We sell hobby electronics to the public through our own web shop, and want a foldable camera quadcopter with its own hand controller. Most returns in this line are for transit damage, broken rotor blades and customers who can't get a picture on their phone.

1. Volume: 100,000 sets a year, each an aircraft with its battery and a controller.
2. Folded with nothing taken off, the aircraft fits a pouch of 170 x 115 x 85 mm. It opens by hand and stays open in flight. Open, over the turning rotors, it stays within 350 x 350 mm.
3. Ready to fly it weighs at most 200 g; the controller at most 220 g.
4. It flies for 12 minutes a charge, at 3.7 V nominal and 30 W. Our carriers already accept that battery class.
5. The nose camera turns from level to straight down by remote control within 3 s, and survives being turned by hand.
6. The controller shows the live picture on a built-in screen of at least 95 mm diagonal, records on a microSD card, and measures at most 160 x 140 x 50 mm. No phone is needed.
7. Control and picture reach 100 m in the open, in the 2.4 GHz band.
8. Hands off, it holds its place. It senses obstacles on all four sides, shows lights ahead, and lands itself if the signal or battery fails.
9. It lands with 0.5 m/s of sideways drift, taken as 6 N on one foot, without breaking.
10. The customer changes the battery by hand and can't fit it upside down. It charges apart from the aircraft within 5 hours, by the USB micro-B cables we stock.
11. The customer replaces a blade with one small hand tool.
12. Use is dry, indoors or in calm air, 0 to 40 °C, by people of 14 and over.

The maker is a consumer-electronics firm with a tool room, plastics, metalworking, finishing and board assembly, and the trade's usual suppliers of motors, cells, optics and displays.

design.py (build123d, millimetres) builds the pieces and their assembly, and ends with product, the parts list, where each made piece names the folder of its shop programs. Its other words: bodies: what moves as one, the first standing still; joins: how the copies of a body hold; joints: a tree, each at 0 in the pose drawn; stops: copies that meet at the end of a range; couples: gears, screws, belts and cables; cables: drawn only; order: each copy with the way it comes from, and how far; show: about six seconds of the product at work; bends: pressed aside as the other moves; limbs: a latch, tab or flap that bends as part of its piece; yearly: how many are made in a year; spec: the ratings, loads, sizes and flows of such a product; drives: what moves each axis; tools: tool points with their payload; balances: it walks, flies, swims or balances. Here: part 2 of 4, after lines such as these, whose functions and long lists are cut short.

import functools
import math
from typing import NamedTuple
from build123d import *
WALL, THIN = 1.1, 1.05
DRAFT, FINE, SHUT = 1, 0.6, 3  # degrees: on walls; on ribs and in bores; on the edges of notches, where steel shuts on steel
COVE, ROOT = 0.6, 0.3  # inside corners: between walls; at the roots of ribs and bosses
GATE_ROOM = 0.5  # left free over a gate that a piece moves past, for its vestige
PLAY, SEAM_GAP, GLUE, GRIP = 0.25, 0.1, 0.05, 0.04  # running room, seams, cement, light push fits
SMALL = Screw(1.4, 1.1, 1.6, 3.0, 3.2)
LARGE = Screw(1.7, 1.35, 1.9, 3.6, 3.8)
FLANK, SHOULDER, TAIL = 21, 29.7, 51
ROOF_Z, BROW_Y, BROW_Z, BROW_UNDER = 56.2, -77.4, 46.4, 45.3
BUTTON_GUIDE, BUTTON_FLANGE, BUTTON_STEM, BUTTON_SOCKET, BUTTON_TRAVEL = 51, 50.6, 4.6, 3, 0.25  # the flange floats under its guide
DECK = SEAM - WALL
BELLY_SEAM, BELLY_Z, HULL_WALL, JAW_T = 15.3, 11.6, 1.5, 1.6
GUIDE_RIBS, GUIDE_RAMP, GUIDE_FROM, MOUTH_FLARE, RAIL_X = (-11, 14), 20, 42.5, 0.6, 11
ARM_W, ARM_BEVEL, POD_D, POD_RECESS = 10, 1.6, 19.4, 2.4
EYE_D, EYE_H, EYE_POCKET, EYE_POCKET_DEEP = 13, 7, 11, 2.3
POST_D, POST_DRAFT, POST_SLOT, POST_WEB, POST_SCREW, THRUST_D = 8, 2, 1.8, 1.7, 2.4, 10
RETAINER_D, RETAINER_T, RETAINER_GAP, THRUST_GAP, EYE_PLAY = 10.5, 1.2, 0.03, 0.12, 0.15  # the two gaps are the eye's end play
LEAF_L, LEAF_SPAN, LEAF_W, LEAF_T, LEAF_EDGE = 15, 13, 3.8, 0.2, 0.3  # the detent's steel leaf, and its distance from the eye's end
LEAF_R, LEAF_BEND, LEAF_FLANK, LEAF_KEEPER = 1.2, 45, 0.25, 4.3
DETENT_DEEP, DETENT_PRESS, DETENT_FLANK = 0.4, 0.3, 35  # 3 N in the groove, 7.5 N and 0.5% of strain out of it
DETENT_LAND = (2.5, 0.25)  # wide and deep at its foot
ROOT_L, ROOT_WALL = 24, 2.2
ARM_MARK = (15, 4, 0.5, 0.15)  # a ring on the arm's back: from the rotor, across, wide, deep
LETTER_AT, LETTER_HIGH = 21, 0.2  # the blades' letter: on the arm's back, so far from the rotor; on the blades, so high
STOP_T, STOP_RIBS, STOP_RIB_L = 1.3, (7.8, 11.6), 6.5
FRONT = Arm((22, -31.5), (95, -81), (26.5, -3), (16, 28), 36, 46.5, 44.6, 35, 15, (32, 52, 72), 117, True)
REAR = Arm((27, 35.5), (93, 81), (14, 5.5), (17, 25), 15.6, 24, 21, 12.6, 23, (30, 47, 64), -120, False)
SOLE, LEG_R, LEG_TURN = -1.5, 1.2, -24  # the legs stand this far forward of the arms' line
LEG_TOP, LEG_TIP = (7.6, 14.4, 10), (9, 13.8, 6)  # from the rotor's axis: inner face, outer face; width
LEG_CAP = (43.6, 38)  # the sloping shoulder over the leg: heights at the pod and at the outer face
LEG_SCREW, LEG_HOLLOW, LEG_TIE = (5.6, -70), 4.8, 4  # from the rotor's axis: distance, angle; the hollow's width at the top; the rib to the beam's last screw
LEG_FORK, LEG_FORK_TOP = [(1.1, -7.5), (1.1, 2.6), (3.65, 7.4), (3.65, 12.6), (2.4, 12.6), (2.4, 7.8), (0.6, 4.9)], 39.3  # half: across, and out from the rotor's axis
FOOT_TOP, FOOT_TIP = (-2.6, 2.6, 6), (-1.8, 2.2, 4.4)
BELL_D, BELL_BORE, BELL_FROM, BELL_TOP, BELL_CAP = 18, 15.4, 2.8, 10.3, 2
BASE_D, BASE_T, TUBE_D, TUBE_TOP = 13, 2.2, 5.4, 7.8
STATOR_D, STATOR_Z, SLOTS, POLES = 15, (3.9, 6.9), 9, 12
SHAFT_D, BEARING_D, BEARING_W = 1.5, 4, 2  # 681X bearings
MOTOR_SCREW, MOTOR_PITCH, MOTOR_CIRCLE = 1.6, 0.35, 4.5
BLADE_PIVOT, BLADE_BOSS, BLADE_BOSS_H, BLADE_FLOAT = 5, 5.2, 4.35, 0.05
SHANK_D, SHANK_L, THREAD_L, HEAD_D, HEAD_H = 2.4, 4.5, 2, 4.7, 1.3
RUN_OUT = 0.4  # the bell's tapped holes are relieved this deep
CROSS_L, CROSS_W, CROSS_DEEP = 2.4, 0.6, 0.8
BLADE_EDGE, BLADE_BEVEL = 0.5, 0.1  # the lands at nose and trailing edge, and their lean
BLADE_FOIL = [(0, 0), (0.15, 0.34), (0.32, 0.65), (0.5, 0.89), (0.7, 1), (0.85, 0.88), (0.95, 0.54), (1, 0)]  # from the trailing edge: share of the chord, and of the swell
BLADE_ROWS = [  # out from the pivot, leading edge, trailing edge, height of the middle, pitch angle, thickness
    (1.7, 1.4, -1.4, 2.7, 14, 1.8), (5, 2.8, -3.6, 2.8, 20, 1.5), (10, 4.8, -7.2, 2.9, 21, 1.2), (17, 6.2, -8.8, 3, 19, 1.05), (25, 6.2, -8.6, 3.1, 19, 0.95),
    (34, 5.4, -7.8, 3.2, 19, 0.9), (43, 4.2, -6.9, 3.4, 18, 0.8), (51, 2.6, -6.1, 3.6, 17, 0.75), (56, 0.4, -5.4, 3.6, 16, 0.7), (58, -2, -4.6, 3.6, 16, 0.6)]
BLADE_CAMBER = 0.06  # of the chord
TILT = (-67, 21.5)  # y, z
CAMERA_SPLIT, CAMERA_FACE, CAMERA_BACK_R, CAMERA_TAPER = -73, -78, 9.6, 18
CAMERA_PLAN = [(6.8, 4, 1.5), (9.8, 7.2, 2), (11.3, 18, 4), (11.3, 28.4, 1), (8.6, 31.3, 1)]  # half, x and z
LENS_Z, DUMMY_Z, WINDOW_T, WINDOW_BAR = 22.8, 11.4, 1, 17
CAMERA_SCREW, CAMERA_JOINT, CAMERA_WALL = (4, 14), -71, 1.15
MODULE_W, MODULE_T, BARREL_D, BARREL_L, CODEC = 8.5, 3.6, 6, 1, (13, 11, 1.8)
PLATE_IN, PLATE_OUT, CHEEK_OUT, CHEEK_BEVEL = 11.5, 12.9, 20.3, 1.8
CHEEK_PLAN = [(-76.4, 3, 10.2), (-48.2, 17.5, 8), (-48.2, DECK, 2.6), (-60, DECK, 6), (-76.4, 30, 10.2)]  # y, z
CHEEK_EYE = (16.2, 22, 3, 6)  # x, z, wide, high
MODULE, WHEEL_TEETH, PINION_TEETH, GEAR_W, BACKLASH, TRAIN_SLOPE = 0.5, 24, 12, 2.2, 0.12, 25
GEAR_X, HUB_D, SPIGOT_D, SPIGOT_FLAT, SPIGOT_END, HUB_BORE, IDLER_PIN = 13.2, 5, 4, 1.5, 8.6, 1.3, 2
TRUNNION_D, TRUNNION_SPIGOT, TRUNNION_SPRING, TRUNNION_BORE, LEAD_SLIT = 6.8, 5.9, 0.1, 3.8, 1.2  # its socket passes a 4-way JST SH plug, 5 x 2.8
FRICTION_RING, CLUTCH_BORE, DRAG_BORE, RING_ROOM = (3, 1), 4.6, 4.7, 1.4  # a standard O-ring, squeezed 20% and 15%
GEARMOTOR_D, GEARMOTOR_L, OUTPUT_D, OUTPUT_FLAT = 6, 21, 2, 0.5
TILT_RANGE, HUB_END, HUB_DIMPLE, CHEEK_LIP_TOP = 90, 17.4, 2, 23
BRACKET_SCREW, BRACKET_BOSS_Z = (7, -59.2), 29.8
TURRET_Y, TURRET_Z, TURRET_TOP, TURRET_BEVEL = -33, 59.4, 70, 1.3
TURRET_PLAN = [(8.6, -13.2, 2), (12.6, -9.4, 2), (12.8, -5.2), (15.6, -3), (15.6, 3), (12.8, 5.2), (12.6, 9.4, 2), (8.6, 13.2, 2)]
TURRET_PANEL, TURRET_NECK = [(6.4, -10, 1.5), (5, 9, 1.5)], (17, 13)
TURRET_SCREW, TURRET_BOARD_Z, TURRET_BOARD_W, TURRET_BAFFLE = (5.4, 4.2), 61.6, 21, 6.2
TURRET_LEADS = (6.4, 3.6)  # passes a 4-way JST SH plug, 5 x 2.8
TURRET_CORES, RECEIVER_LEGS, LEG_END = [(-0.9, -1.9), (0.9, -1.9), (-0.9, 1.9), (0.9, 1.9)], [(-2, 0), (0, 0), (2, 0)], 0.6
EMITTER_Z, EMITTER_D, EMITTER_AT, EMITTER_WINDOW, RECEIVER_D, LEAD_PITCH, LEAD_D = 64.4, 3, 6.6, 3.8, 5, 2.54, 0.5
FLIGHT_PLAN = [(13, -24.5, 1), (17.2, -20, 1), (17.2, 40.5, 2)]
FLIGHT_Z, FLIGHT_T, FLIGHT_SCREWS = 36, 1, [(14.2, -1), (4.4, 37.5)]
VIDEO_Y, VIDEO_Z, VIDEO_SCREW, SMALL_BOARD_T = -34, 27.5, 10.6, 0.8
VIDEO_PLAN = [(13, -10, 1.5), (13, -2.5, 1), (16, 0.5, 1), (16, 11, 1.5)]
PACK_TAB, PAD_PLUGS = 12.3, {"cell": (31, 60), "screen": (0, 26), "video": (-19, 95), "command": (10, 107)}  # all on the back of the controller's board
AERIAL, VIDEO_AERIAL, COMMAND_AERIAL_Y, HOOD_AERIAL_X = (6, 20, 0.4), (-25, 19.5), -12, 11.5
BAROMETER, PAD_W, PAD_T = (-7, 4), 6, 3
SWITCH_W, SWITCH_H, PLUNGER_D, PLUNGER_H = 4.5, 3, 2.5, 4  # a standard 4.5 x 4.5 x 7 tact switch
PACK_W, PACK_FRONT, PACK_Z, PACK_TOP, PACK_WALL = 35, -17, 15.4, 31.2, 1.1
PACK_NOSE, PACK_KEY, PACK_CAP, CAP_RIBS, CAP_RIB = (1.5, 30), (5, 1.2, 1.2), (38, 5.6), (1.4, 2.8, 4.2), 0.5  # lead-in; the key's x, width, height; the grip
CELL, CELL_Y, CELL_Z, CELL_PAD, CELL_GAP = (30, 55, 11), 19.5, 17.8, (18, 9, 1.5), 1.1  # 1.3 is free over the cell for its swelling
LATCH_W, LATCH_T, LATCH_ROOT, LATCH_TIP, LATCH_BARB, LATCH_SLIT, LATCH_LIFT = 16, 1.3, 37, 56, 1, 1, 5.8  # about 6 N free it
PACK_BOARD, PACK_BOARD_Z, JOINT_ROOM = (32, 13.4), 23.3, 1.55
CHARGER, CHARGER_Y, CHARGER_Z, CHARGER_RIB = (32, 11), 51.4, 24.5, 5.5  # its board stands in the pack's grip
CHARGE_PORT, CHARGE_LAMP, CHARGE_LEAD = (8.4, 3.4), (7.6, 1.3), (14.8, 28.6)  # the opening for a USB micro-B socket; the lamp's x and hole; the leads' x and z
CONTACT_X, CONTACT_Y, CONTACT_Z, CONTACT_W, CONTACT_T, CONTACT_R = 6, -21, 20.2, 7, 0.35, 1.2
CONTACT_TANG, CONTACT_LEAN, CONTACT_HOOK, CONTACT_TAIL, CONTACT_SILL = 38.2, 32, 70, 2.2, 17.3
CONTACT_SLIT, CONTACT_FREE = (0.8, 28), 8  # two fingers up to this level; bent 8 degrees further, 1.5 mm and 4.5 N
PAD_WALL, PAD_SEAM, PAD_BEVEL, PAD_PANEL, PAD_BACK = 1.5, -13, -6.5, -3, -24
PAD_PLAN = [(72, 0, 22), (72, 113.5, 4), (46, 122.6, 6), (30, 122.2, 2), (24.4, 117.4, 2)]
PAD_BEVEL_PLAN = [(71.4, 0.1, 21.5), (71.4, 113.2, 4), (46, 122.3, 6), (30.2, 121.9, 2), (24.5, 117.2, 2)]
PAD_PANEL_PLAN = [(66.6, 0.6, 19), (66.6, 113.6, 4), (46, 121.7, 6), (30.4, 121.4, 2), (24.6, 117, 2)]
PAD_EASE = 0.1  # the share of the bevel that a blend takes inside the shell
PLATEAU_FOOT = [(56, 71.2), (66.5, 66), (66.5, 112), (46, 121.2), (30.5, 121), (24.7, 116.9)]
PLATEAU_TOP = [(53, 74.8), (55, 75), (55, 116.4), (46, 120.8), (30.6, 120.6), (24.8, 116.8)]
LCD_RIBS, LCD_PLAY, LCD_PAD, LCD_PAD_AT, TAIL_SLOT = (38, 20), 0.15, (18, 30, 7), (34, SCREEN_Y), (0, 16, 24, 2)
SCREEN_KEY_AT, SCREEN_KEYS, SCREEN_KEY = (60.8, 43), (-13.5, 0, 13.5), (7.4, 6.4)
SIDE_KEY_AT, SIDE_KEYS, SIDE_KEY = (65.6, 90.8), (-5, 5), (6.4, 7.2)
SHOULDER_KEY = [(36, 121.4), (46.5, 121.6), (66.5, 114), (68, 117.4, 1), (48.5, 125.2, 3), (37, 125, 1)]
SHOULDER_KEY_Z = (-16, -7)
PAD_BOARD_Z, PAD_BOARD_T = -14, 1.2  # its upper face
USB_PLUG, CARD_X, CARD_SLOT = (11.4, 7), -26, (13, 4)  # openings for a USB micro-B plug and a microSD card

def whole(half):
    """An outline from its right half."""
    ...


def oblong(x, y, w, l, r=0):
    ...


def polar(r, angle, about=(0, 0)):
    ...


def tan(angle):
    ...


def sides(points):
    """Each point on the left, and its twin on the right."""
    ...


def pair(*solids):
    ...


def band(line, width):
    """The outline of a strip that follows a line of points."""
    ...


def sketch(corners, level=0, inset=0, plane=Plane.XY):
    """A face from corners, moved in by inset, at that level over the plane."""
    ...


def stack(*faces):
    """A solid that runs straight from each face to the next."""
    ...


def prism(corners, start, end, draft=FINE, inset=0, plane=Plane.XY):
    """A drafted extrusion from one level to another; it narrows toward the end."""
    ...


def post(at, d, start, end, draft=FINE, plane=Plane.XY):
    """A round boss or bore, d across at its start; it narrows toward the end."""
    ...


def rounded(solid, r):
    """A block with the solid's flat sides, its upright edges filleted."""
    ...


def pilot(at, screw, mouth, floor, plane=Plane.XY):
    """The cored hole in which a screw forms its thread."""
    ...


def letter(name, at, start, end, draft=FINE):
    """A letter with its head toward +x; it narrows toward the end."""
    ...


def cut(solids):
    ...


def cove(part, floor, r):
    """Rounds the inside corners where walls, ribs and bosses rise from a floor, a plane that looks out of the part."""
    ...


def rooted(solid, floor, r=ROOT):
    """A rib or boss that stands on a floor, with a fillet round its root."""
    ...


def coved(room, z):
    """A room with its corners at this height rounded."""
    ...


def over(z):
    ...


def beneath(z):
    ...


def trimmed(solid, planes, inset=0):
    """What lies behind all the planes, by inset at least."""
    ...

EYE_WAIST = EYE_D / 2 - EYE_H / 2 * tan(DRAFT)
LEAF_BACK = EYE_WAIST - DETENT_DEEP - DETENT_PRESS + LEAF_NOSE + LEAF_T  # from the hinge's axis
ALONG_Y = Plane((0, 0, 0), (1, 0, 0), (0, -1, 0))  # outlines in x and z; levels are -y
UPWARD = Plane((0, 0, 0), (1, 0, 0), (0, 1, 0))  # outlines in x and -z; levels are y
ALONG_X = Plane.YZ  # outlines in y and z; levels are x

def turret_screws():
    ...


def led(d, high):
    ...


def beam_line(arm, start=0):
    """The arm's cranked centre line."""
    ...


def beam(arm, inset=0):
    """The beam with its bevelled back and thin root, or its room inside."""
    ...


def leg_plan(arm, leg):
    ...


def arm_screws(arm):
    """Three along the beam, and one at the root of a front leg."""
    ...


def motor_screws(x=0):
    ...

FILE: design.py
def detent_grooves(arm):
    """Two V grooves down the eye, which the leaf's nose finds with the arm open and folded; their mouths are flared to lead it in."""
    apex = EYE_WAIST - DETENT_DEEP - (LEAF_R + LEAF_T) * (1 / math.cos(math.radians(DETENT_FLANK)) - 1)
    vee = lambda deeper, depth: sketch([(apex - deeper, 0), *((apex + 1, s * (1 + deeper) / tan(DETENT_FLANK)) for s in (-1, 1))], arm.up_eye(depth))
    groove = stack(vee(DETENT_PRESS + 0.1, 0), vee(0, 0.7), vee(-0.04, LEAF_EDGE + LEAF_W + 0.2))
    return [groove.rotate(Axis.Z, arm.detent - arm.heading - a) for a in (0, arm.fold)]


def detent_lands(arm):
    """A shallow tapered land round each groove of a front eye; the mould's halves shut on its leaning edges."""
    wide, deep = DETENT_LAND
    land = trimmed(prism(oblong(EYE_D / 2, 0, 2, wide), arm.under, arm.under + LEAF_EDGE + LEAF_W + 0.2, SHUT), [Plane((EYE_D / 2 - deep, 0, arm.under), z_dir=(-1, 0, tan(FINE)))])
    return [land.rotate(Axis.Z, arm.detent - arm.heading - a) for a in (0, arm.fold) if arm.eye_up]


def leg_slope(arm):
    return Plane((*polar(POD_D / 2, LEG_TURN, (arm.length, 0)), LEG_CAP[0]), z_dir=(*polar(LEG_CAP[0] - LEG_CAP[1], LEG_TURN), LEG_TOP[1] - POD_D / 2))


def leg_cap(arm, inset=0):
    """The sloping shoulder over a front leg, or its room."""
    plan = leg_plan(arm, (POD_D / 2 - WALL, *LEG_TOP[1:])) if inset else [(*p, LEG_R) for p in leg_plan(arm, LEG_TOP)]
    return trimmed(prism(plan, arm.under, LEG_CAP[0] - inset, 3, inset), [leg_slope(arm)], inset)


def fork_way(arm):
    """Through the pod's wall, for the fork that carries a front leg."""
    return prism(leg_plan(arm, (POD_D / 2 - 3, POD_D / 2 + 1, LEG_TOP[2] - 2 * WALL)), arm.under, LEG_FORK_TOP + 0.3, 3)


def wire_way(arm):
    """Through the wall of the eye, from the channel to the retainer."""
    mouth = arm.under + EYE_H * arm.eye_up
    return prism(band([polar(EYE_POCKET / 2 - 0.5, arm.crank), polar(EYE_D / 2 + (2.6 if arm.eye_up else 1), arm.crank)], 3.4), arm.shelf, mouth, 0)


@functools.cache
def build_arm(arm):
    pod, eye_top, floor = (arm.length, 0), arm.under + EYE_H, arm.seat - WALL
    mouth, (mark, mark_d, mark_w, mark_deep) = arm.up_eye(EYE_H), ARM_MARK
    with BuildPart() as body:
        add([beam(arm), post((0, 0), EYE_D, arm.under, eye_top, DRAFT), post(pod, POD_D, arm.under, arm.pod_top, DRAFT)])
        if arm.eye_up:
            add(leg_cap(arm))
            cut([leg_cap(arm, WALL), fork_way(arm)])
        # the wire channel, the pod's room and the motor's seat
        cheeks = prism(oblong(ROOT_L / 2 + 1, 0, ROOT_L - 2, 3 * ARM_W), arm.under, arm.top, -DRAFT).cut(prism(band(beam_line(arm), ARM_W - 2 * ROOT_WALL), arm.under, arm.top, DRAFT))
        cut(beam(arm, WALL).cut(*cheeks.solids()) - post((0, 0), EYE_D + 0.4, arm.under, arm.top, -DRAFT) - post(pod, POD_D + 5.6, floor, arm.top, -DRAFT))
        cut([post(pod, POD_D - 2 * WALL, arm.under, floor, DRAFT), post(pod, POD_D - 2.6, arm.seat, arm.pod_top, 0), post(pod, POD_D, arm.pod_top, arm.top, -40)])
        cut([post(p, MOTOR_SCREW + 0.2, floor, arm.seat, 0) for p in motor_screws(arm.length)] + [post(pod, BEARING_D, floor, arm.seat, 0)])
        cut(prism(oblong(arm.length - 7, 0, 2.2, 4, 0.8), floor, arm.seat, 0))
        # the eye: bore, the retainer's pocket, two detent grooves and the wires' way
        cut([post((0, 0), POST_D + EYE_PLAY, arm.up_eye(0), arm.shelf, POST_DRAFT), post((0, 0), EYE_POCKET, arm.shelf, mouth, 0)])
        cut([*detent_grooves(arm), *detent_lands(arm), wire_way(arm)])
        # the ring on its back
        ring = beam_line(arm, arm.length - mark)[0]
        cut(post(ring, mark_d, arm.top, arm.top - mark_deep, 30) - post(ring, mark_d - 2 * mark_w, arm.top, arm.top - mark_deep, -30))
        # bosses for the cover's screws
        add([post(p, SMALL.boss, cover_seat(arm) + THIN, (arm.top if math.dist(p, pod) > POD_D / 2 else arm.seat) - WALL / 2, -FINE) for p in arm_screws(arm)])
        cut([pilot(p, SMALL, cover_seat(arm) + THIN, cover_seat(arm) + 4.8) for p in arm_screws(arm)])
    return body.part


def cover_seat(arm):
    """Where the heads of the cover's screws bear."""
    return arm.sole + 1.3


def build_arm_cover(arm):
    pod, plan, floor = (arm.length, 0), band(beam_line(arm, arm.cover_from), ARM_W), arm.sole + 1
    top, tip = (LEG_TOP, LEG_TIP) if arm.eye_up else (FOOT_TOP, FOOT_TIP)
    with BuildPart() as cover:
        add([prism(plan, arm.under, arm.sole, 8), post(pod, POD_D, arm.under, arm.sole, 8)])
        if floor < arm.under:
            cut([prism(plan, arm.under, floor, 8, WALL), post(pod, POD_D - 2 * WALL, arm.under, floor, 8)])
        # the hollow leg or foot
        add(rounded(stack(sketch(leg_plan(arm, top), floor), sketch(leg_plan(arm, tip), SOLE)), LEG_R))
        chamfer(cover.faces().sort_by(Axis.Z)[0].edges(), 0.4)
        cut(rounded(stack(sketch(leg_plan(arm, (*top[:2], LEG_HOLLOW + 2) if arm.eye_up else top), floor, 1), sketch(leg_plan(arm, tip), SOLE + 1.2, 1)), 0.3))
        if arm.eye_up:  # the leg's side walls rise into the arm as a fork, whose stem runs past the screw and across the pod
            fork = [polar(v, LEG_TURN + 90, polar(u, LEG_TURN, pod)) for v, u in whole(LEG_FORK)]
            add(trimmed(prism(fork, floor, LEG_FORK_TOP), [leg_slope(arm)], WALL + 0.15))
            add(prism(band([pod, arm_screws(arm)[2]], LEG_TIE), floor, cover_seat(arm) + THIN, 0))
        # sunk screw seats
        add([post(p, SMALL.head + 2 * THIN, floor, cover_seat(arm) + THIN, 0) for p in arm_screws(arm)])
        cut([s for p in arm_screws(arm) for s in (post(p, SMALL.head, arm.sole, cover_seat(arm), 0), post(p, SMALL.clear, arm.sole, arm.top, 0))])
    return cover.part


def lettered_arm(arm, name, side):
    """An arm, mirrored for the right side, with its blades' letter sunk in its back."""
    blank = build_arm(arm) if side > 0 else build_arm(arm).mirror(Plane.XZ)
    u, v = beam_line(arm, arm.length - LETTER_AT)[0]
    with BuildPart() as body:
        add(blank)
        cut(letter(name, (u, side * v), arm.top, arm.top - ARM_MARK[3], 30))
    return body.part


def make_front_left_arm():
    return lettered_arm(FRONT, "B", 1)


def make_rear_left_arm():
    return lettered_arm(REAR, "A", 1)


def make_front_right_arm():
    return lettered_arm(FRONT, "A", -1)


def make_rear_right_arm():
    return lettered_arm(REAR, "B", -1)


def make_front_left_arm_cover():
    return build_arm_cover(FRONT)


def make_rear_left_arm_cover():
    return build_arm_cover(REAR)


def make_front_right_arm_cover():
    return mirror(build_arm_cover(FRONT), Plane.XZ)


def make_rear_right_arm_cover():
    return mirror(build_arm_cover(REAR), Plane.XZ)


def make_hinge_retainer():
    """A stiff disc with a wire notch; with the collar it takes the rotor's tilting moment."""
    with BuildPart() as disc:
        with BuildSketch():
            Circle(RETAINER_D / 2)
            with Locations((RETAINER_D / 2, 0)):
                SlotCenterToCenter(RETAINER_D, POST_SLOT, mode=Mode.SUBTRACT)
            with Locations((0, POST_SCREW), (0, -POST_SCREW)):
                Circle(SMALL.clear / 2, mode=Mode.SUBTRACT)
            # a flat keeps the gate's vestige clear of the eye
            with Locations((-RETAINER_D / 2, 0)):
                Rectangle(2 * GATE_ROOM, RETAINER_D, mode=Mode.SUBTRACT)
        extrude(amount=RETAINER_T)
    return disc.part


def leaf_line():
    """The middle of the leaf, out from the hinge and along; the bends as sharp corners."""
    flank, middle = LEAF_FLANK + (LEAF_R + LEAF_T / 2) * (tan(LEAF_BEND / 2) + tan(LEAF_BEND)), LEAF_BACK - LEAF_T / 2
    half, high = polar(flank, LEAF_BEND)
    return [(middle, -LEAF_L / 2), (middle, -half), (middle - high, 0), (middle, half), (middle, LEAF_L / 2)]


def make_detent_leaf():
    """Drawn free: the eye presses its nose back, which also takes up the play of the bore."""
    inner, outer = LEAF_R, LEAF_R + LEAF_T
    radii = (0, outer, inner, outer, 0, 0, inner, outer, inner, 0)
    with BuildPart() as leaf:
        extrude(sketch([(*c, r) for c, r in zip(band(leaf_line(), LEAF_T), radii)]), LEAF_W, dir=(0, 0, 1))
    return leaf.part


# ================================================================ motor (bought) and blades: z = 0 is the motor's seat
def make_motor_base():
    with BuildPart() as base:
        add([post((0, 0), BASE_D, 0, BASE_T, 0), post((0, 0), TUBE_D, BASE_T, TUBE_TOP, 0)])
        cut([post((0, 0), BEARING_D, 0, TUBE_TOP, 0)] + [post(p, MOTOR_SCREW, 0, BASE_T, 0) for p in motor_screws()])
        cut([post(polar(MOTOR_CIRCLE, a), 2.4, 0, BASE_T, 0) for a in (60, 300)] + [prism(oblong(-BASE_D / 2, 0, 4, 3.4), 0, BASE_T, 0)])
    return base.part


def make_motor_stator():
    """Nine wound teeth on a ring."""
    low, high = STATOR_Z
    with BuildPart() as stator:
        with BuildSketch(Plane.XY.offset(low)):
            Circle(STATOR_D / 2)
            Circle(STATOR_D / 2 - 0.5, mode=Mode.SUBTRACT)
            with PolarLocations(STATOR_D / 2, SLOTS, 180 / SLOTS):
                Rectangle(2, 1, mode=Mode.SUBTRACT)
            with PolarLocations(5, SLOTS):
                Rectangle(4.4, 1.2)
            Circle(TUBE_D / 2 + 0.8)
            Circle(TUBE_D / 2, mode=Mode.SUBTRACT)
        extrude(amount=high - low)
        add([prism(oblong(0, (low + high) / 2, 2.6, high - low + 2, 1), 3.9, 6.7, 0, plane=ALONG_X).rotate(Axis.Z, 360 * k / SLOTS) for k in range(SLOTS)])
    return stator.part


def make_motor_bearing():
    with BuildPart() as bearing:
        with BuildSketch():
            Circle(BEARING_D / 2)
            Circle(SHAFT_D / 2 + 0.02, mode=Mode.SUBTRACT)
        extrude(amount=BEARING_W)
    return bearing.part


def make_motor_bell():
    """Spoked cap, flux ring, twelve magnets, shaft and clip."""
    under = BELL_TOP - BELL_CAP
    with BuildPart() as bell:
        add(post((0, 0), BELL_D, BELL_FROM, BELL_TOP, 0))
        chamfer(bell.edges().sort_by(Axis.Z)[-1], 0.4)
        cut(post((0, 0), BELL_BORE, BELL_FROM, under, 0))
        cut([prism(oblong(BELL_BORE / 2, 0, 1.4, 0.8), BELL_FROM, under, 0).rotate(Axis.Z, 360 * k / POLES) for k in range(POLES)])
        with BuildSketch(Plane.XY.offset(under)) as windows:
            Circle(BELL_BORE / 2 - 0.2)
            Rectangle(BELL_D, 4.2, mode=Mode.SUBTRACT)
            Rectangle(1.8, BELL_D, mode=Mode.SUBTRACT)
            fillet(windows.vertices(), 0.8)
        extrude(amount=BELL_CAP, mode=Mode.SUBTRACT)
        cut([s for p in sides([(BLADE_PIVOT, 0)]) for s in (post(p, MOTOR_SCREW, under, BELL_TOP, 0), post(p, MOTOR_SCREW + 0.1, BELL_TOP - RUN_OUT, BELL_TOP, 0))])
        add([post((0, 0), SHAFT_D, -0.8, BELL_TOP + 0.4, 0), post((0, 0), 2.6, TUBE_TOP + 0.05, under, 0), post((0, 0), 2.8, -0.35, -0.05, 0)])
    return bell.part


def blade_line(row, thick):
    """Points across a cambered aerofoil from trailing to leading edge, on its upper (1) or lower (-1) face."""
    r, lead, trail, z, pitch, deep = row
    if thick > 0:
        lead, trail = lead - BLADE_BEVEL, trail + BLADE_BEVEL
    chord = lead - trail
    middle = lambda t: z + chord * ((t - 0.5) * tan(pitch) + 4 * BLADE_CAMBER * t * (1 - t))
    return [Vector(r, trail + chord * t, middle(t) + thick * (BLADE_EDGE + (deep - BLADE_EDGE) * swell) / 2) for t, swell in BLADE_FOIL]


def blade_section(row):
    low, high = blade_line(row, thick=-1), blade_line(row, thick=1)[::-1]
    shares = [t for t, _ in BLADE_FOIL]
    under, over = Edge.make_spline(low, parameters=shares), Edge.make_spline(high, parameters=[1 - t for t in shares[::-1]])
    return Face(Wire([under, Edge.make_line(low[-1], high[0]), over, Edge.make_line(high[-1], low[0])]))


def blade_letter(name, hand):
    """It stands on the middle of the upper face; hand is -1 on the mirrored blade."""
    row = BLADE_ROWS[4]
    r, y, z = tuple(blade_line(row, thick=1)[3])
    face = Plane((r, hand * y, z), z_dir=(0, -hand * tan(row[4]), 1))
    return letter(name, (r, hand * y), z - 1.5, z + 1.5) & prism(oblong(0, 0, 9, 9), -0.4, LETTER_HIGH, 0, plane=face)


@functools.cache
def blade_form():
    """For a rotor that turns anticlockwise from above; z = 0 is the top of the bell."""
    with BuildPart() as blade:
        loft([blade_section(row) for row in BLADE_ROWS])
        add(post((0, 0), BLADE_BOSS, BLADE_FLOAT, BLADE_FLOAT + BLADE_BOSS_H, 0))
        cut(post((0, 0), SHANK_D + 0.15, 0, SHANK_L, 0))
    return blade.part


@functools.cache
def make_blade_a():
    form = blade_form()
    with BuildPart() as blade:
        add([form, blade_letter("A", 1)])
    return blade.part


@functools.cache
def make_blade_b():
    form = blade_form().mirror(Plane.XZ)
    with BuildPart() as blade:
        add([form, blade_letter("B", -1)])
    return blade.part


def cross():
    a, b = CROSS_L / 2, CROSS_W / 2
    return [(x * c - y * s, x * s + y * c) for c, s in ((1, 0), (0, 1), (-1, 0), (0, -1)) for x, y in ((a, -b), (a, b), (b, b))]


def blade_screw_profile(thread=MOTOR_SCREW):
    top = SHANK_L + HEAD_H
    return [(0, -THREAD_L), (thread / 2, -THREAD_L), (thread / 2, 0), (SHANK_D / 2, 0), (SHANK_D / 2, SHANK_L), (HEAD_D / 2, SHANK_L), (HEAD_D / 2, top - 0.4), (HEAD_D / 2 - 0.4, top), (0, top)]


def make_blade_screw():
    """Its shoulder seats on the bell, so the blade stays free."""
    with BuildPart() as screw:
        with BuildSketch(Plane.XZ):
            Polygon(*blade_screw_profile(), align=None)
        revolve(axis=Axis.Z)
        cut(prism(cross(), SHANK_L + HEAD_H, SHANK_L + HEAD_H - CROSS_DEEP, 0))
    return screw.part


# ================================================================ camera and tilt drive
IDLER_AT = polar(MODULE * (WHEEL_TEETH + PINION_TEETH) / 2, TRAIN_SLOPE, TILT)
PINION_AT = polar(MODULE * PINION_TEETH, TRAIN_SLOPE, IDLER_AT)
IDLER_END = CHEEK_OUT - WALL - 0.2
BRACKET_GATE = PINION_AT[0] + GEARMOTOR_D / 2 + 0.6  # y, on top of the trough's rear wall
GEAR_END = CHEEK_OUT - WALL - GATE_ROOM  # the small gears are gated on their hubs' ends


def flatted(at, d, flat, start, end, plane=Plane.XY):
    """A round spigot or hole with one flat."""
    return trimmed(post(at, d, start, end, 0, plane), [Plane(plane.from_local_coords((at[0] + flat, at[1], 0)), z_dir=plane.x_dir)])


def camera_back(inset=0):
    """The camera behind its seam: round about the tilt axis, with a chin below."""
    r, centre = CAMERA_BACK_R - inset, Vector(*TILT)
    ends = [Vector(CAMERA_SPLIT, CAMERA_PLAN[0][1] + inset * 1.2), Vector(CAMERA_SPLIT, CAMERA_PLAN[-1][1] - inset)]
    touch = [centre + (e - centre).normalized().rotate(Axis.Z, s * math.degrees(math.acos(r / (e - centre).length))) * r for e, s in zip(ends, (1, -1))]
    rim = Wire([Edge.make_line(ends[0], touch[0]), Edge.make_three_point_arc(touch[0], centre + Vector(r, 0), touch[1]), Edge.make_line(touch[1], ends[1]), Edge.make_line(ends[1], ends[0])])
    plan = [(c[0], c[1] - 0.3 * (k == 0) + 0.3 * (k == 4), c[2]) for k, c in enumerate(CAMERA_PLAN)]
    return Solid.extrude(ALONG_X.offset(-15) * Face(rim), (30, 0, 0)) & prism(whole(plan), -CAMERA_SPLIT + 1, -TILT[0] - 11, FINE, inset, ALONG_Y)


def camera_sockets(start, end):
    """For the hub on the left, and the trunnion on the right."""
    return [flatted(TILT, SPIGOT_D, SPIGOT_FLAT, start, end, ALONG_X), post(TILT, TRUNNION_SPIGOT, -start, -end, 0, ALONG_X)]

def make_camera_rear_shell():
    screws = sides([CAMERA_SCREW])
    with BuildPart() as shell:
        add(camera_back())
        cut(camera_back(CAMERA_WALL))
        # pads for the trunnions, and tubes for the screws
        for side, d in ((1, SPIGOT_D), (-1, TRUNNION_SPIGOT)):
            add(prism(oblong(side * (SPIGOT_END + 2), TILT[1], 4, d + 2.4), -TILT[0] + d / 2 + 1.2, -TILT[0] - 11, -FINE, plane=ALONG_Y) & camera_back(0.5))
        add([post(p, SMALL.head + 2 * THIN, -CAMERA_JOINT, -TILT[0] - 11, -FINE, ALONG_Y) & camera_back(0.5) for p in screws])
        cut([s for p in screws for s in (post(p, SMALL.head, -CAMERA_JOINT - 1, 50, -FINE, ALONG_Y), post(p, SMALL.clear, -CAMERA_JOINT, 50, 0, ALONG_Y))])
        cut(camera_sockets(SPIGOT_END - 1, PLATE_IN))
    return shell.part


def window_plan(inset, start, end):
    return prism(whole(CAMERA_PLAN), start, end, 0, (CAMERA_SPLIT - CAMERA_FACE) * tan(CAMERA_TAPER) + 1 + inset, ALONG_Y)


def make_camera_front_shell():
    face, screws = -CAMERA_FACE, sides([CAMERA_SCREW])
    inner = face - WINDOW_T - CAMERA_WALL
    with BuildPart() as shell:
        add(prism(whole(CAMERA_PLAN), -CAMERA_SPLIT, face, CAMERA_TAPER, plane=ALONG_Y))
        cut([prism(whole([(x, z, max(r, 3)) for x, z, r in CAMERA_PLAN]), -CAMERA_SPLIT, inner, CAMERA_TAPER, CAMERA_WALL + 0.1, ALONG_Y), window_plan(0, face - WINDOW_T, face)])
        cove(shell.part, UPWARD.offset(-inner), COVE)
        add([post(p, SMALL.boss, -CAMERA_JOINT, inner, -FINE, ALONG_Y) for p in screws])
        cove(shell.part, UPWARD.offset(-inner), ROOT)
        cut([pilot(p, SMALL, -CAMERA_JOINT, -CAMERA_JOINT + 4, ALONG_Y) for p in screws])
        # the lens opening, and the rings of the dummy lens under it
        cut(post((0, LENS_Z), BARREL_D + 0.2, inner, face, 0, ALONG_Y))
        add(post((0, DUMMY_Z), 8, inner, inner - 0.4, 0, ALONG_Y))
        cut(post((0, DUMMY_Z), 6.6, face, inner + 0.5, 0, ALONG_Y) - post((0, DUMMY_Z), 3.8, face, inner, 0, ALONG_Y))
    return shell.part


def make_camera_window():
    face = -CAMERA_FACE
    with BuildPart() as window:
        add(window_plan(SEAM_GAP, face - WINDOW_T, face + 0.1))
        add(prism(oblong(0, WINDOW_BAR, 15.6, 1), face + 0.1, face + 0.4, 20, plane=ALONG_Y))
    return window.part


def make_camera_module():
    """Bought: sensor, holder and lens; it looks along z and seats on z = 0."""
    with BuildPart() as module:
        add([prism(oblong(0, 0, MODULE_W, MODULE_W), 0, -MODULE_T, 0), post((0, 0), BARREL_D, 0, BARREL_L - 0.1, 0)])
        cut(post((0, 0), 4, BARREL_L - 0.1, BARREL_L - 0.6, 60))
    return module.part


def make_nose_camera():
    """Bought: the module on its encoder's board."""
    with BuildPart() as camera:
        add([make_camera_module(), prism(oblong(0, 0, *CODEC[:2], 1), -MODULE_T, -MODULE_T - CODEC[2], 0)])
    return camera.part


def trough_wall(inset=0):
    """The gearmotor's trough, or what lies inside its wall."""
    r, (y, z), top = GEARMOTOR_D / 2 + GLUE + 1 - inset, PINION_AT, DECK + 2 * inset
    flare = (top - z) * tan(DRAFT)
    rim = [Edge.make_three_point_arc((y - r, z), (y, z - r), (y + r, z)), *Wire.make_polygon([(y + r, z), (y + r + flare, top), (y - r - flare, top), (y - r, z)], close=False).edges()]
    return Solid.extrude(ALONG_X.offset(-PLATE_IN - 0.4) * Face(Wire(rim)), (2 * PLATE_IN + 0.8, 0, 0))


def tilt_stop():
    """A fin under the trough, which the back of the camera's chin meets when it looks straight down."""
    y, z = CAMERA_SPLIT - TILT[0], CAMERA_PLAN[0][1] - TILT[1]
    angle = math.degrees(math.atan2(z, y) + math.acos(CAMERA_BACK_R / math.hypot(y, z))) + TILT_RANGE
    back = Plane((0, *polar(CAMERA_BACK_R + 0.03, angle, TILT)), z_dir=(0, *polar(-1, angle)))
    return trimmed(prism(oblong(0, PINION_AT[0], STOP_T + 0.3, 4), PINION_AT[1] - 2, BELLY_SEAM, DRAFT), [back])


def motor_way():
    """Through the right plate: the gearmotor's way in, slit to the top edge for the camera's lead."""
    slit = prism(oblong(PINION_AT[0], DECK - 1.5, LEAD_SLIT + 0.2, 5), -PLATE_IN + 0.4, -CHEEK_OUT, 0, plane=ALONG_X)
    return post(PINION_AT, GEARMOTOR_D + 0.3, -PLATE_IN + 0.4, -CHEEK_OUT, 0, ALONG_X).fuse(slit)


def make_camera_bracket():
    inside = Plane((PLATE_IN, 0, DECK), z_dir=(-1, 0, -tan(FINE)))
    with BuildPart() as bracket:
        add(pair(trimmed(prism(CHEEK_PLAN, PLATE_IN - 1, PLATE_OUT, 0, plane=ALONG_X), [inside])))
        # lips that locate the cheeks
        lip = lambda inset: prism(CHEEK_PLAN, PLATE_OUT, PLATE_OUT + 1, 0, WALL + SEAM_GAP + inset, ALONG_X)
        add(pair(trimmed(lip(0) - lip(THIN), [Plane.XY.offset(CHEEK_LIP_TOP)])))
        # the gearmotor's trough joins the two plates
        add([trough_wall(), tilt_stop(), *(post(p, SMALL.boss + 0.4, DECK, BRACKET_BOSS_Z) for p in sides([BRACKET_SCREW]))])
        cut(trough_wall(1) & prism(oblong(0, PINION_AT[0], 2 * PLATE_IN + 0.2, 12), DECK + 1, 20, FINE))
        cut([pilot(p, SMALL, DECK, BRACKET_BOSS_Z) for p in sides([BRACKET_SCREW])])
        # bearings, the idler's pin, the motor's way in and its shaft's way out
        add(post(IDLER_AT, IDLER_PIN, PLATE_OUT, IDLER_END, FINE, ALONG_X))
        cut([post(TILT, HUB_D + 0.2, 0, CHEEK_OUT, 0, ALONG_X), post(TILT, TRUNNION_D + 0.2, 0, -CHEEK_OUT, 0, ALONG_X)])
        cut([post(PINION_AT, OUTPUT_D + 0.8, 0, CHEEK_OUT, 0, ALONG_X), motor_way()])
    return bracket.part


def make_left_cheek():
    x, z, w, h = CHEEK_EYE
    with BuildPart() as cheek:
        add(prism(CHEEK_PLAN, PLATE_OUT, CHEEK_OUT, DRAFT, plane=ALONG_X))
        fillet(cheek.faces().sort_by(Axis.X)[-1].edges(), CHEEK_BEVEL)
        cut(stack(*(sketch(CHEEK_PLAN, x, inset, ALONG_X) for x, inset in ((PLATE_OUT, WALL), (CHEEK_OUT - 1.8, WALL + 0.15), (CHEEK_OUT - WALL, 1.9)))))
        cut(prism(oblong(x, z, w, h, w / 2), 80, 72, 0, plane=ALONG_Y))
        # a cup whose rim keeps the wheel or the trunnion on; on the left a greased ring drags in it, so that the camera can't flop
        add(post(TILT, DRAG_BORE + 2.4, HUB_END + 0.2, CHEEK_OUT - WALL, 0, ALONG_X))
        cut([post(TILT, DRAG_BORE, HUB_END, CHEEK_OUT - WALL, 0, ALONG_X), post(TILT, DRAG_BORE + 0.4, HUB_END + 0.2, HUB_END + 0.6, 30, ALONG_X)])
        # a dimple in its floor clears the gate on the end of the tilt hub
        cut(post(TILT, HUB_DIMPLE, CHEEK_OUT - WALL, IDLER_END + GATE_ROOM, 15, ALONG_X))
    return cheek.part


def make_right_cheek():
    return mirror(make_left_cheek(), Plane.YZ)


def gear_face(teeth, phase):
    """Involute teeth, 20 degrees; a tooth points along the phase angle."""
    pitch, rad = MODULE * teeth / 2, math.radians(20)
    base, tip, root = pitch * math.cos(rad), pitch + 0.9 * MODULE, pitch - 1.2 * MODULE
    roll = lambda r: math.tan(a := math.acos(min(base / r, 1))) - a
    half = lambda r: math.degrees((math.pi * MODULE - BACKLASH) / (4 * pitch) + roll(pitch) - roll(r))
    radii, edges = [max(base, root) + (tip - max(base, root)) * k / 4 for k in range(5)], []
    for k in range(teeth):
        mid, step = phase + 360 * k / teeth, 360 / teeth
        up, down = [polar(r, mid - half(r)) for r in radii], [polar(r, mid + half(r)) for r in radii[::-1]]
        feet = polar(root, mid - half(root)), polar(root, mid + half(root))
        edges += [Edge.make_line(feet[0], up[0]), Edge.make_spline([Vector(p) for p in up]), Edge.make_line(up[-1], down[0]), Edge.make_spline([Vector(p) for p in down]),
                  Edge.make_line(down[-1], feet[1]), Edge.make_line(feet[1], polar(root, mid + step - half(root)))]
    return Face(Wire(edges)).moved(Location((0, 0, GEAR_X)))


def make_tilt_hub():
    """Flatted spigot, journal, and the stub for wheel and rings; like the gears it is drawn along z, which is the aircraft's x."""
    with BuildPart() as hub:
        add(post((0, 0), FRICTION_RING[0], GEAR_X, IDLER_END, 0))
        chamfer(hub.edges().sort_by(Axis.Z)[-1], 0.3)
        add([post((0, 0), HUB_D, CAMERA_PLAN[2][0], GEAR_X, 0), flatted((0, 0), SPIGOT_D + GRIP, SPIGOT_FLAT, SPIGOT_END, CAMERA_PLAN[2][0])])
        cut(post((0, 0), HUB_BORE, SPIGOT_END, GEAR_X - 1))
    return hub.part


def make_friction_ring():
    bore, cord = FRICTION_RING
    with BuildPart() as ring:
        Torus((bore + cord) / 2, cord / 2)
    return ring.part


def make_tilt_wheel():
    """The slip clutch: it drives the hub through a dry ring in its counterbore, which lets go at about 0.02 N m."""
    with BuildPart() as wheel:
        extrude(gear_face(WHEEL_TEETH, TRAIN_SLOPE), GEAR_W, dir=(0, 0, 1))
        add(post((0, 0), HUB_D + 1, GEAR_X + GEAR_W, HUB_END, 0))
        cut([post((0, 0), FRICTION_RING[0] + 0.1, GEAR_X, HUB_END, 0), post((0, 0), CLUTCH_BORE, GEAR_X, GEAR_X + RING_ROOM, 0), post((0, 0), CLUTCH_BORE + 0.2, GEAR_X, GEAR_X + 0.3, 30)])
    return wheel.part


def make_tilt_idler():
    with BuildPart() as idler:
        extrude(gear_face(PINION_TEETH, TRAIN_SLOPE + 180 / PINION_TEETH), GEAR_W, dir=(0, 0, 1))
        add(post((0, 0), IDLER_PIN + 2, GEAR_X + GEAR_W, GEAR_END, 0))
        cut(post((0, 0), IDLER_PIN + 0.15, GEAR_X, CHEEK_OUT, 0))
    return idler.part


def make_tilt_pinion():
    """The flat carries the torque; the cheek keeps its hub on the shaft."""
    with BuildPart() as pinion:
        extrude(gear_face(PINION_TEETH, TRAIN_SLOPE), GEAR_W, dir=(0, 0, 1))
        add(post((0, 0), OUTPUT_D + 2.2, GEAR_X + GEAR_W, GEAR_END, 0))
        cut(flatted((0, 0), OUTPUT_D - 0.02, OUTPUT_FLAT, GEAR_X, CHEEK_OUT))
    return pinion.part


def make_trunnion():
    """Slit, so that it slips sideways over the camera's lead, which leaves beside the horn that the cheek retains."""
    shoulder = CAMERA_PLAN[2][0]
    with BuildPart() as pin:
        add(post((0, 0), TRUNNION_SPIGOT + TRUNNION_SPRING, SPIGOT_END, shoulder, 0))
        chamfer(pin.edges().sort_by(Axis.Z)[0], 0.3)
        add([post((0, 0), TRUNNION_D, shoulder, GEAR_X, 0), post((0, 0), TRUNNION_D + 2, GEAR_X, GEAR_X + 1, 0)])
        add(trimmed(post((0, 0), TRUNNION_D, GEAR_X + 1, HUB_END, 0), [Plane.YZ.offset(-0.9)]))
        # bore and slit widen both ways from the flange
        cut([s for end in (SPIGOT_END, CHEEK_OUT) for s in (post((0, 0), TRUNNION_BORE, GEAR_X, end, -FINE), prism(oblong(TRUNNION_D / 2, 0, TRUNNION_D, LEAD_SLIT), GEAR_X, end, -FINE))])
    return pin.part


def make_gearmotor():
    with BuildPart() as motor:
        add(post((0, 0), GEARMOTOR_D, PLATE_IN - GEARMOTOR_L, PLATE_IN, 0))
        cut(post((0, 0), OUTPUT_D + 0.1, PLATE_IN - 3, PLATE_IN, 0))
    return motor.part


def make_gearmotor_shaft():
    with BuildPart() as shaft:
        add([post((0, 0), OUTPUT_D, PLATE_IN - 2.95, GEAR_X, 0), flatted((0, 0), OUTPUT_D, OUTPUT_FLAT, GEAR_X, GEAR_X + GEAR_W + 0.3)])
    return shaft.part


# ================================================================ obstacle turret: drawn on its own axis
def turret_body(inset=0):
    plan, eave = whole(TURRET_PLAN), TURRET_TOP - TURRET_BEVEL - inset / 2
    lean = inset + (eave - TURRET_Z) * tan(2)
    return stack(sketch(plan, TURRET_Z + 1, inset), sketch(plan, eave, lean), sketch(plan, TURRET_TOP - inset, lean + TURRET_TOP - inset - eave))


def make_turret_shell():
    board_top = TURRET_BOARD_Z + SMALL_BOARD_T
    with BuildPart() as shell:
        add(turret_body())
        add(prism(whole(TURRET_PANEL), TURRET_TOP, TURRET_TOP + 0.4, 30))
        add(pair(prism([(10.2, -2.4), (11.4, -4.2), (13.8, -2.4), (13.8, 2.4), (11.4, 4.2), (10.2, 2.4)], TURRET_TOP, TURRET_TOP + 0.6, 30)))
        cut(turret_body(1))
        add([post(p, LARGE.boss - 0.2, board_top, TURRET_TOP - 1, -FINE) for p in turret_screws()])
        # a tube, tied to the bosses, screens the receiver from the emitters
        add([post((0, 0), TURRET_BAFFLE + 2, board_top + 0.2, TURRET_TOP - 1, -FINE), prism(band(turret_screws(), 2), board_top + 0.2, TURRET_TOP - 1, -FINE)])
        cut([post((0, 0), TURRET_BAFFLE, board_top, TURRET_TOP - 1), *(pilot(p, LARGE, board_top, board_top + 5.5) for p in turret_screws())])
        # four windows for the emitters, and the receiver's hole
        cut([post((0, EMITTER_Z), EMITTER_WINDOW, s * 10, s * 18, 0, plane) for s in (1, -1) for plane in (ALONG_X, ALONG_Y)])
        cut(post((0, 0), RECEIVER_D + 0.2, TURRET_TOP - 2, TURRET_TOP + 1, 0))
    return shell.part


def make_turret_base():
    neck = oblong(0, 0, *TURRET_NECK, 2.5)
    with BuildPart() as base:
        add([prism(whole(TURRET_PLAN), TURRET_Z + 1, TURRET_Z, 20), prism(neck, TURRET_Z, ROOF_Z, DRAFT)])
        cut(prism(neck, TURRET_Z + 1, ROOF_Z + 1, DRAFT, 1))
        # bosses hold the board clear of the rim, for its soldered legs
        add([post(p, LARGE.boss + 0.3, ROOF_Z + 1, TURRET_BOARD_Z) for p in turret_screws()])
        cut([post(p, LARGE.clear, ROOF_Z, TURRET_BOARD_Z, 0) for p in turret_screws()] + [prism(oblong(0, 0, *TURRET_LEADS, 0.8), ROOF_Z, TURRET_Z, 0)])
    return base.part


def board(plan, thickness, holes):
    """A bare circuit board; holes are (x, y, d)."""
    with BuildPart() as bare:
        extrude(sketch(plan), thickness)
        if holes:
            cut([post(h, h[2], 0, thickness, 0) for h in holes])
    return bare.part


TURRET_BOARD_PLAN = oblong(0, 0, TURRET_BOARD_W, TURRET_BOARD_W, 3)
EMITTER_LEGS = EMITTER_AT - 1.2


def emitter_pins(turn):
    return [polar(s * LEAD_PITCH / 2, turn + 90, polar(EMITTER_LEGS, turn)) for s in (-1, 1)]


def make_turret_board():
    pins = [p for turn in (0, 90, 180, 270) for p in emitter_pins(turn)] + RECEIVER_LEGS
    return board(TURRET_BOARD_PLAN, SMALL_BOARD_T, [(*p, LARGE.clear) for p in turret_screws()] + [(*p, 0.9) for p in pins] + [(*p, 0.6) for p in TURRET_CORES])


def make_emitter():
    """Bought: it lies along x on formed legs."""
    leg = band([(EMITTER_AT, EMITTER_Z), (EMITTER_LEGS, EMITTER_Z), (EMITTER_LEGS, TURRET_BOARD_Z - LEG_END)], LEAD_D)
    with BuildPart() as emitter:
        add(Plane((EMITTER_AT, 0, EMITTER_Z), z_dir=(1, 0, 0)) * led(EMITTER_D, 5.2))
        add([prism(leg, s * LEAD_PITCH / 2 - LEAD_D / 2, s * LEAD_PITCH / 2 + LEAD_D / 2, 0, plane=ALONG_Y) for s in (1, -1)])
    return emitter.part


def make_receiver():
    """Bought: diode, amplifier and 38 kHz filter in one; its dome stands through the roof."""
    foot = TURRET_TOP - 4.2
    with BuildPart() as receiver:
        add(Pos(0, 0, foot) * led(RECEIVER_D, 8.6))
        add([prism(oblong(*p, LEAD_D, LEAD_D), TURRET_BOARD_Z - LEG_END, foot, 0) for p in RECEIVER_LEGS])
    return receiver.part


# ================================================================ boards, contacts and battery
CONTACT_SLOT = (CONTACT_W + 0.8, 2 * CONTACT_T)


def make_flight_board():
    with BuildPart() as flight:
        add(board(whole(FLIGHT_PLAN), FLIGHT_T, [(*p, SMALL.clear) for p in sides(FLIGHT_SCREWS)]))
        cut([prism(oblong(x, CONTACT_Y, *CONTACT_SLOT, CONTACT_SLOT[1] / 2), 0, FLIGHT_T, 0) for x in (CONTACT_X, -CONTACT_X)])
    return flight.part


PACK_BOARD_PLAN, CHARGER_PLAN = (oblong(0, 0, *size, 1) for size in (PACK_BOARD, CHARGER))


def make_video_board():
    return board(whole(VIDEO_PLAN), SMALL_BOARD_T, [(x, 0, SMALL.clear) for x in (VIDEO_SCREW, -VIDEO_SCREW)])


def make_battery_board():
    return board(PACK_BOARD_PLAN, SMALL_BOARD_T, [])


def make_charger_board():
    return board(CHARGER_PLAN, SMALL_BOARD_T, [])


def foam_pad(size):
    with BuildPart() as pad:
        extrude(sketch(oblong(0, 0, *size[:2], 0.8)), size[2])
    return pad.part


def make_barometer_pad():
    return foam_pad((PAD_W, PAD_W, PAD_T))


def make_cell_pad():
    return foam_pad(CELL_PAD)


def make_screen_pad():
    return foam_pad(LCD_PAD)


def make_switch():
    with BuildPart() as switch:
        extrude(sketch(oblong(0, 0, SWITCH_W, SWITCH_W, 0.3)), SWITCH_H)
        cut(post((0, 0), PLUNGER_D + 0.1, SWITCH_H - 0.5 - BUTTON_TRAVEL, SWITCH_H, 0))
    return switch.part


def make_switch_plunger():
    with BuildPart() as plunger:
        add(post((0, 0), PLUNGER_D, SWITCH_H - 0.5, SWITCH_H + PLUNGER_H, 0))
    return plunger.part


def contact_line():
    """The middle of the contact strip in y and z: tang, knee, nose and tail, the bends as sharp corners."""
    bulge = (CONTACT_R + CONTACT_T / 2) * (math.cos(math.radians(CONTACT_HOOK / 2 - CONTACT_LEAN)) / math.cos(math.radians(CONTACT_HOOK / 2)) - 1)
    nose = (PACK_BOARD_Y - CONTACT_T / 2 + bulge, CONTACT_Z)
    knee = (CONTACT_Y, CONTACT_Z + (nose[0] - CONTACT_Y) / tan(CONTACT_LEAN))
    return [(CONTACT_Y, CONTACT_TANG), knee, nose, polar(CONTACT_TAIL, CONTACT_LEAN - CONTACT_HOOK - 90, nose)]


def make_battery_contact():
    corners = band(contact_line(), CONTACT_T)
    radii = (0, CONTACT_R + CONTACT_T, CONTACT_R, 0, 0, CONTACT_R + CONTACT_T, CONTACT_R, 0)
    with BuildPart() as contact:
        extrude(sketch([(*c, r) for c, r in zip(corners, radii)], plane=ALONG_X), CONTACT_W / 2, both=True)
        cut(prism(oblong(0, PACK_FRONT, CONTACT_SLIT[0], 12), PACK_Z, CONTACT_SLIT[1], 0))
    return contact.part


PACK_END, PACK_RIM, PACK_FLOOR = TAIL + 0.1, PACK_TOP - PACK_WALL, PACK_Z + PACK_WALL
CELL_ENDS = (CELL_Y - CELL[1] / 2, CELL_Y + CELL[1] / 2)
PACK_BOARD_Y = PACK_FRONT + PACK_WALL + JOINT_ROOM  # its face with the pads
BULKHEAD_Y = CELL_ENDS[0] - CELL_GAP - PACK_WALL / 2


def pack_plan(end):
    """The pack from above, with its tapered nose."""
    taper, angle = PACK_NOSE
    return whole([(PACK_W / 2 - taper, PACK_FRONT), (PACK_W / 2, PACK_FRONT + taper / tan(angle)), (PACK_W / 2, end)])


def pack_lead(z, up):
    """The chamfer along the upper or lower edge of the nose."""
    return Plane((0, PACK_FRONT, z - up * 0.5), z_dir=(0, -tan(PACK_NOSE[1]), up))


def make_battery_case():
    barb, tongue = TAIL - 1.95, PACK_Z + LATCH_T
    with BuildPart() as case:
        add(trimmed(prism(pack_plan(PACK_END), PACK_RIM, PACK_Z), [pack_lead(PACK_Z, -1)]))
        cut(prism(pack_plan(PACK_END + 10), PACK_RIM, PACK_FLOOR, FINE, PACK_WALL))
        cove(case.part, over(PACK_FLOOR), COVE)
        # the floor runs on under the grip, and two ribs on it carry the charger's board
        add(prism(whole([(CHARGER[0] / 2, TAIL - 1), (CHARGER[0] / 2, PACK_END + PACK_CAP[1] - 1.4)]), PACK_Z, PACK_FLOOR, 0))
        add(pair(prism(oblong(PACK_TAB, CHARGER_Y - 0.5, 1.2, 4), PACK_FLOOR, CHARGER_Z - CHARGER[1] / 2, 0)))
        # the latch: a thickened tongue of the floor with a barb under it, and a tab under the lid's grip
        add(prism(whole([(RAIL_X, LATCH_ROOT - 6), (RAIL_X, PACK_END - 0.2)]), PACK_FLOOR, tongue, 0))
        cut(pair(prism(band([((LATCH_W + LATCH_SLIT) / 2, LATCH_ROOT), ((LATCH_W + LATCH_SLIT) / 2, LATCH_TIP)], LATCH_SLIT), PACK_Z, tongue, 0)))
        add(prism(whole([(LATCH_W / 2, TAIL - 1), (LATCH_W / 2, LATCH_TIP)]), PACK_Z, tongue, 0))
        add(prism([(barb - 2.6, PACK_Z), (barb - 0.4, PACK_Z - LATCH_BARB), (barb, PACK_Z - LATCH_BARB), (barb, PACK_Z)], -LATCH_W / 2, LATCH_W / 2, 0, plane=ALONG_X))
        # ribs under the cell, and a bulkhead between cell and board with notches for tabs and leads
        add(pair(*(rooted(prism(band([(x, BULKHEAD_Y), (x, end)], 1.2), PACK_FLOOR, CELL_Z, 0), over(PACK_FLOOR)) for x, end in ((RAIL_X, CELL_ENDS[1]), (RAIL_X / 3, LATCH_ROOT - 2)))))
        add(rooted(prism(oblong(0, BULKHEAD_Y, PACK_W - 1.6 * PACK_WALL, PACK_WALL), PACK_RIM - 0.1, PACK_FLOOR, -FINE), over(PACK_FLOOR))
            - pair(prism(oblong(PACK_TAB + 3, BULKHEAD_Y, 10, 3), PACK_BOARD_Z - 2, PACK_RIM, -FINE)))
        # ribs that hold the board off the front wall and back it against the contacts, and their windows
        add(prism(band([(0, PACK_FRONT + 0.6), (0, PACK_BOARD_Y - 0.1)], 1.2), PACK_FLOOR, PACK_BOARD_Z - 1))
        add(pair(prism(band([(PACK_W / 2 - 3.2, PACK_BOARD_Y + SMALL_BOARD_T + 0.7), (PACK_W / 2 - 0.6, PACK_BOARD_Y + SMALL_BOARD_T + 0.7)], 1.4), PACK_FLOOR, PACK_RIM - 3)))
        cut([prism(oblong(x, PACK_FRONT + 0.5, CONTACT_W + 1.4, 3), CONTACT_SILL, PACK_RIM, -SHUT) for x in (CONTACT_X, -CONTACT_X)])
    return case.part


def make_battery_lid():
    (cap_w, cap_l), (key_x, key_w, key_h), stop, clear = PACK_CAP, PACK_KEY, CELL_ENDS[1] + CELL_GAP, CELL_Z + 1.1
    flutes = [(cap_w / 2 + CAP_RIB * k, PACK_END + y + dy) for y in CAP_RIBS for k, dy in ((0, -0.6), (1, 0), (0, 0.6))]
    with BuildPart() as lid:
        add(trimmed(prism(pack_plan(PACK_END + 0.6), PACK_RIM, PACK_TOP, 0), [pack_lead(PACK_TOP, 1)]))
        # lips locate it for welding, and hold the top of the bulkhead
        add(pair(prism(band([(PACK_W / 2 - PACK_WALL - SEAM_GAP - THIN / 2, y) for y in (CELL_ENDS[0], TAIL - 1)], THIN), PACK_RIM, PACK_RIM - 1, 0)))
        add(prism(oblong(key_x, BULKHEAD_Y - PACK_WALL - SEAM_GAP, 8, THIN), PACK_RIM, PACK_RIM - 1, 0))
        # the key: upside down, it meets the belly's sill at once
        add(rooted(prism(band([(key_x, PACK_FRONT + 1.2), (key_x, PACK_END + 0.3)], key_w), PACK_TOP, PACK_TOP + key_h, 0), over(PACK_TOP)))
        # the ribbed grip closes the tail, stops the pack against it and guards the latch's tab
        add(prism(whole([(cap_w / 2, PACK_END), *flutes, (cap_w / 2, PACK_END + cap_l, 0.6)]), PACK_TOP, PACK_Z))
        add(pair(*(prism(band([(CHARGE_LAMP[0] + 1.4, PACK_END + y), (cap_w / 2 - 1, PACK_END + y)], 1), PACK_TOP, PACK_TOP + CAP_RIB, 30) for y in CAP_RIBS)))
        cut(coved(prism(oblong(0, PACK_END + cap_l / 2, cap_w, cap_l, PACK_WALL + 1), PACK_RIM, PACK_Z, -FINE, PACK_WALL + 0.25), PACK_RIM))
        cut(prism(oblong(0, PACK_END + cap_l / 2, LATCH_W + 1, cap_l + 2), clear, PACK_Z, -FINE))
        cut(prism(oblong(0, PACK_END, CHARGER[0] + 2 * SEAM_GAP, 4), PACK_RIM, PACK_Z, -FINE))
        # the cell's rear stop, backed by two ribs whose flared slots take the charger's board
        add(rooted(prism(oblong(0, stop + PACK_WALL / 2, CELL_PAD[0] + 2, PACK_WALL), clear, PACK_RIM, -FINE), beneath(PACK_RIM)))
        slot = stack(*(sketch(oblong(0, CHARGER_Y + SMALL_BOARD_T / 2, cap_w, SMALL_BOARD_T + play), z) for z, play in ((PACK_RIM, 0.2), (clear + 1, 0.42), (clear, 1))))
        add([rib - slot for rib in pair(prism(band([(CHARGER_RIB, stop + 0.5), (CHARGER_RIB, PACK_END + cap_l - 0.7)], THIN), clear, PACK_RIM, -FINE))])
        # the charging socket's mouth, and its lamp's hole
        socket = CHARGER_Y + SMALL_BOARD_T + CHARGE_PORT[1] / 2 - 0.4
        cut([prism(oblong(0, socket, *CHARGE_PORT, 0.6), PACK_RIM - COVE, PACK_TOP, 0), post((CHARGE_LAMP[0], socket), CHARGE_LAMP[1], PACK_RIM, PACK_TOP, 0)])
    return lid.part


def pouch(size):
    with BuildPart() as cell:
        Box(*size, align=(Align.CENTER, Align.CENTER, Align.MIN))
        fillet(cell.edges().filter_by(Axis.Y), min(size[2] / 3, 2))
    return cell.part


def make_aerial():
    """Bought: a printed dipole on adhesive film."""
    with BuildPart() as film:
        extrude(sketch(oblong(0, 0, *AERIAL[:2], 0.5)), AERIAL[2])
    return film.part


def make_cell():
    return pouch(CELL)


# ================================================================ controller
def pad_front(inset=0):
    """The front shell's outside, or what lies a depth inside it; a wall's depth gives its room, with rounded corners."""
    knee, low = PAD_BEVEL - inset / 2, PAD_PANEL - inset
    levels = [(PAD_PLAN, PAD_SEAM), (PAD_BEVEL_PLAN, knee), (PAD_PANEL_PLAN, low)]
    if inset == PAD_WALL:  # the corner under the bevel is eased
        eased = [tuple(a + (b - a) * PAD_EASE for a, b in zip(*corner)) for corner in zip(PAD_BEVEL_PLAN, PAD_PANEL_PLAN)]
        levels[1:2] = [(PAD_BEVEL_PLAN, knee - COVE), (eased, knee + (low - knee) * PAD_EASE)]
    rim = stack(*(sketch(whole(plan), z, inset) for plan, z in levels))
    foot, top = ([(x - inset * (x > 50) / 2, y + (inset / 2 if y < 80 else -inset)) for x, y in plan] for plan in (PLATEAU_FOOT, PLATEAU_TOP))
    foot = [(min(x, PAD_PANEL_PLAN[0][0] - 1.2 * inset - 0.1), y - 0.5 * inset * (y > 80)) for x, y in foot]
    top = [(x, y - 0.5 * inset * (y > 80)) for x, y in top]
    plateau = stack(sketch(whole(foot), low), sketch(whole(top), -inset))
    if inset == PAD_WALL:
        across = [e for e in plateau.faces().sort_by(Axis.Z)[-1].edges() if e.bounding_box().size.X > 1]
        rim, plateau = coved(rim, low), plateau.fillet(ROOT, across)
    return rim.fuse(plateau).clean()


def key_plans(grow=0):
    """The outlines of the oblong keys on the right."""
    rows = ((SCREEN_KEY_AT, SCREEN_KEYS, SCREEN_KEY), (SIDE_KEY_AT, SIDE_KEYS, SIDE_KEY))
    return [oblong(at[0], at[1] + y, size[0] + 2 * grow, size[1] + 2 * grow, 1.4 + grow) for at, ys, size in rows for y in ys]


def pad_notches(start, end):
    """Openings at the seam for the shoulder keys."""
    return pair(prism(SHOULDER_KEY, start, end, SHUT, -0.65), prism([(35.6, 117), (66, 110), (66.8, 115), (46, 123), (35.6, 123)], start, end, SHUT, -0.25))


def port_notches(up):
    """The upper or lower halves of the openings for the USB plug and the memory card."""
    return [prism(oblong(x, 0, w, 6), PAD_SEAM, PAD_BOARD_Z + middle + up * h / 2, SHUT, -0.15) for x, (w, h), middle in ((0, USB_PLUG, 1.3), (CARD_X, CARD_SLOT, 1))]

def front_notches():
    """For the shoulder keys, the sockets and the aerials' leads."""
    return [*pad_notches(PAD_SEAM, SHOULDER_KEY_Z[1] + 0.3), *port_notches(1), prism(oblong(0, PAD_PLAN[-1][1], 6, 6), PAD_SEAM, PAD_SEAM + 2.5, SHUT)]
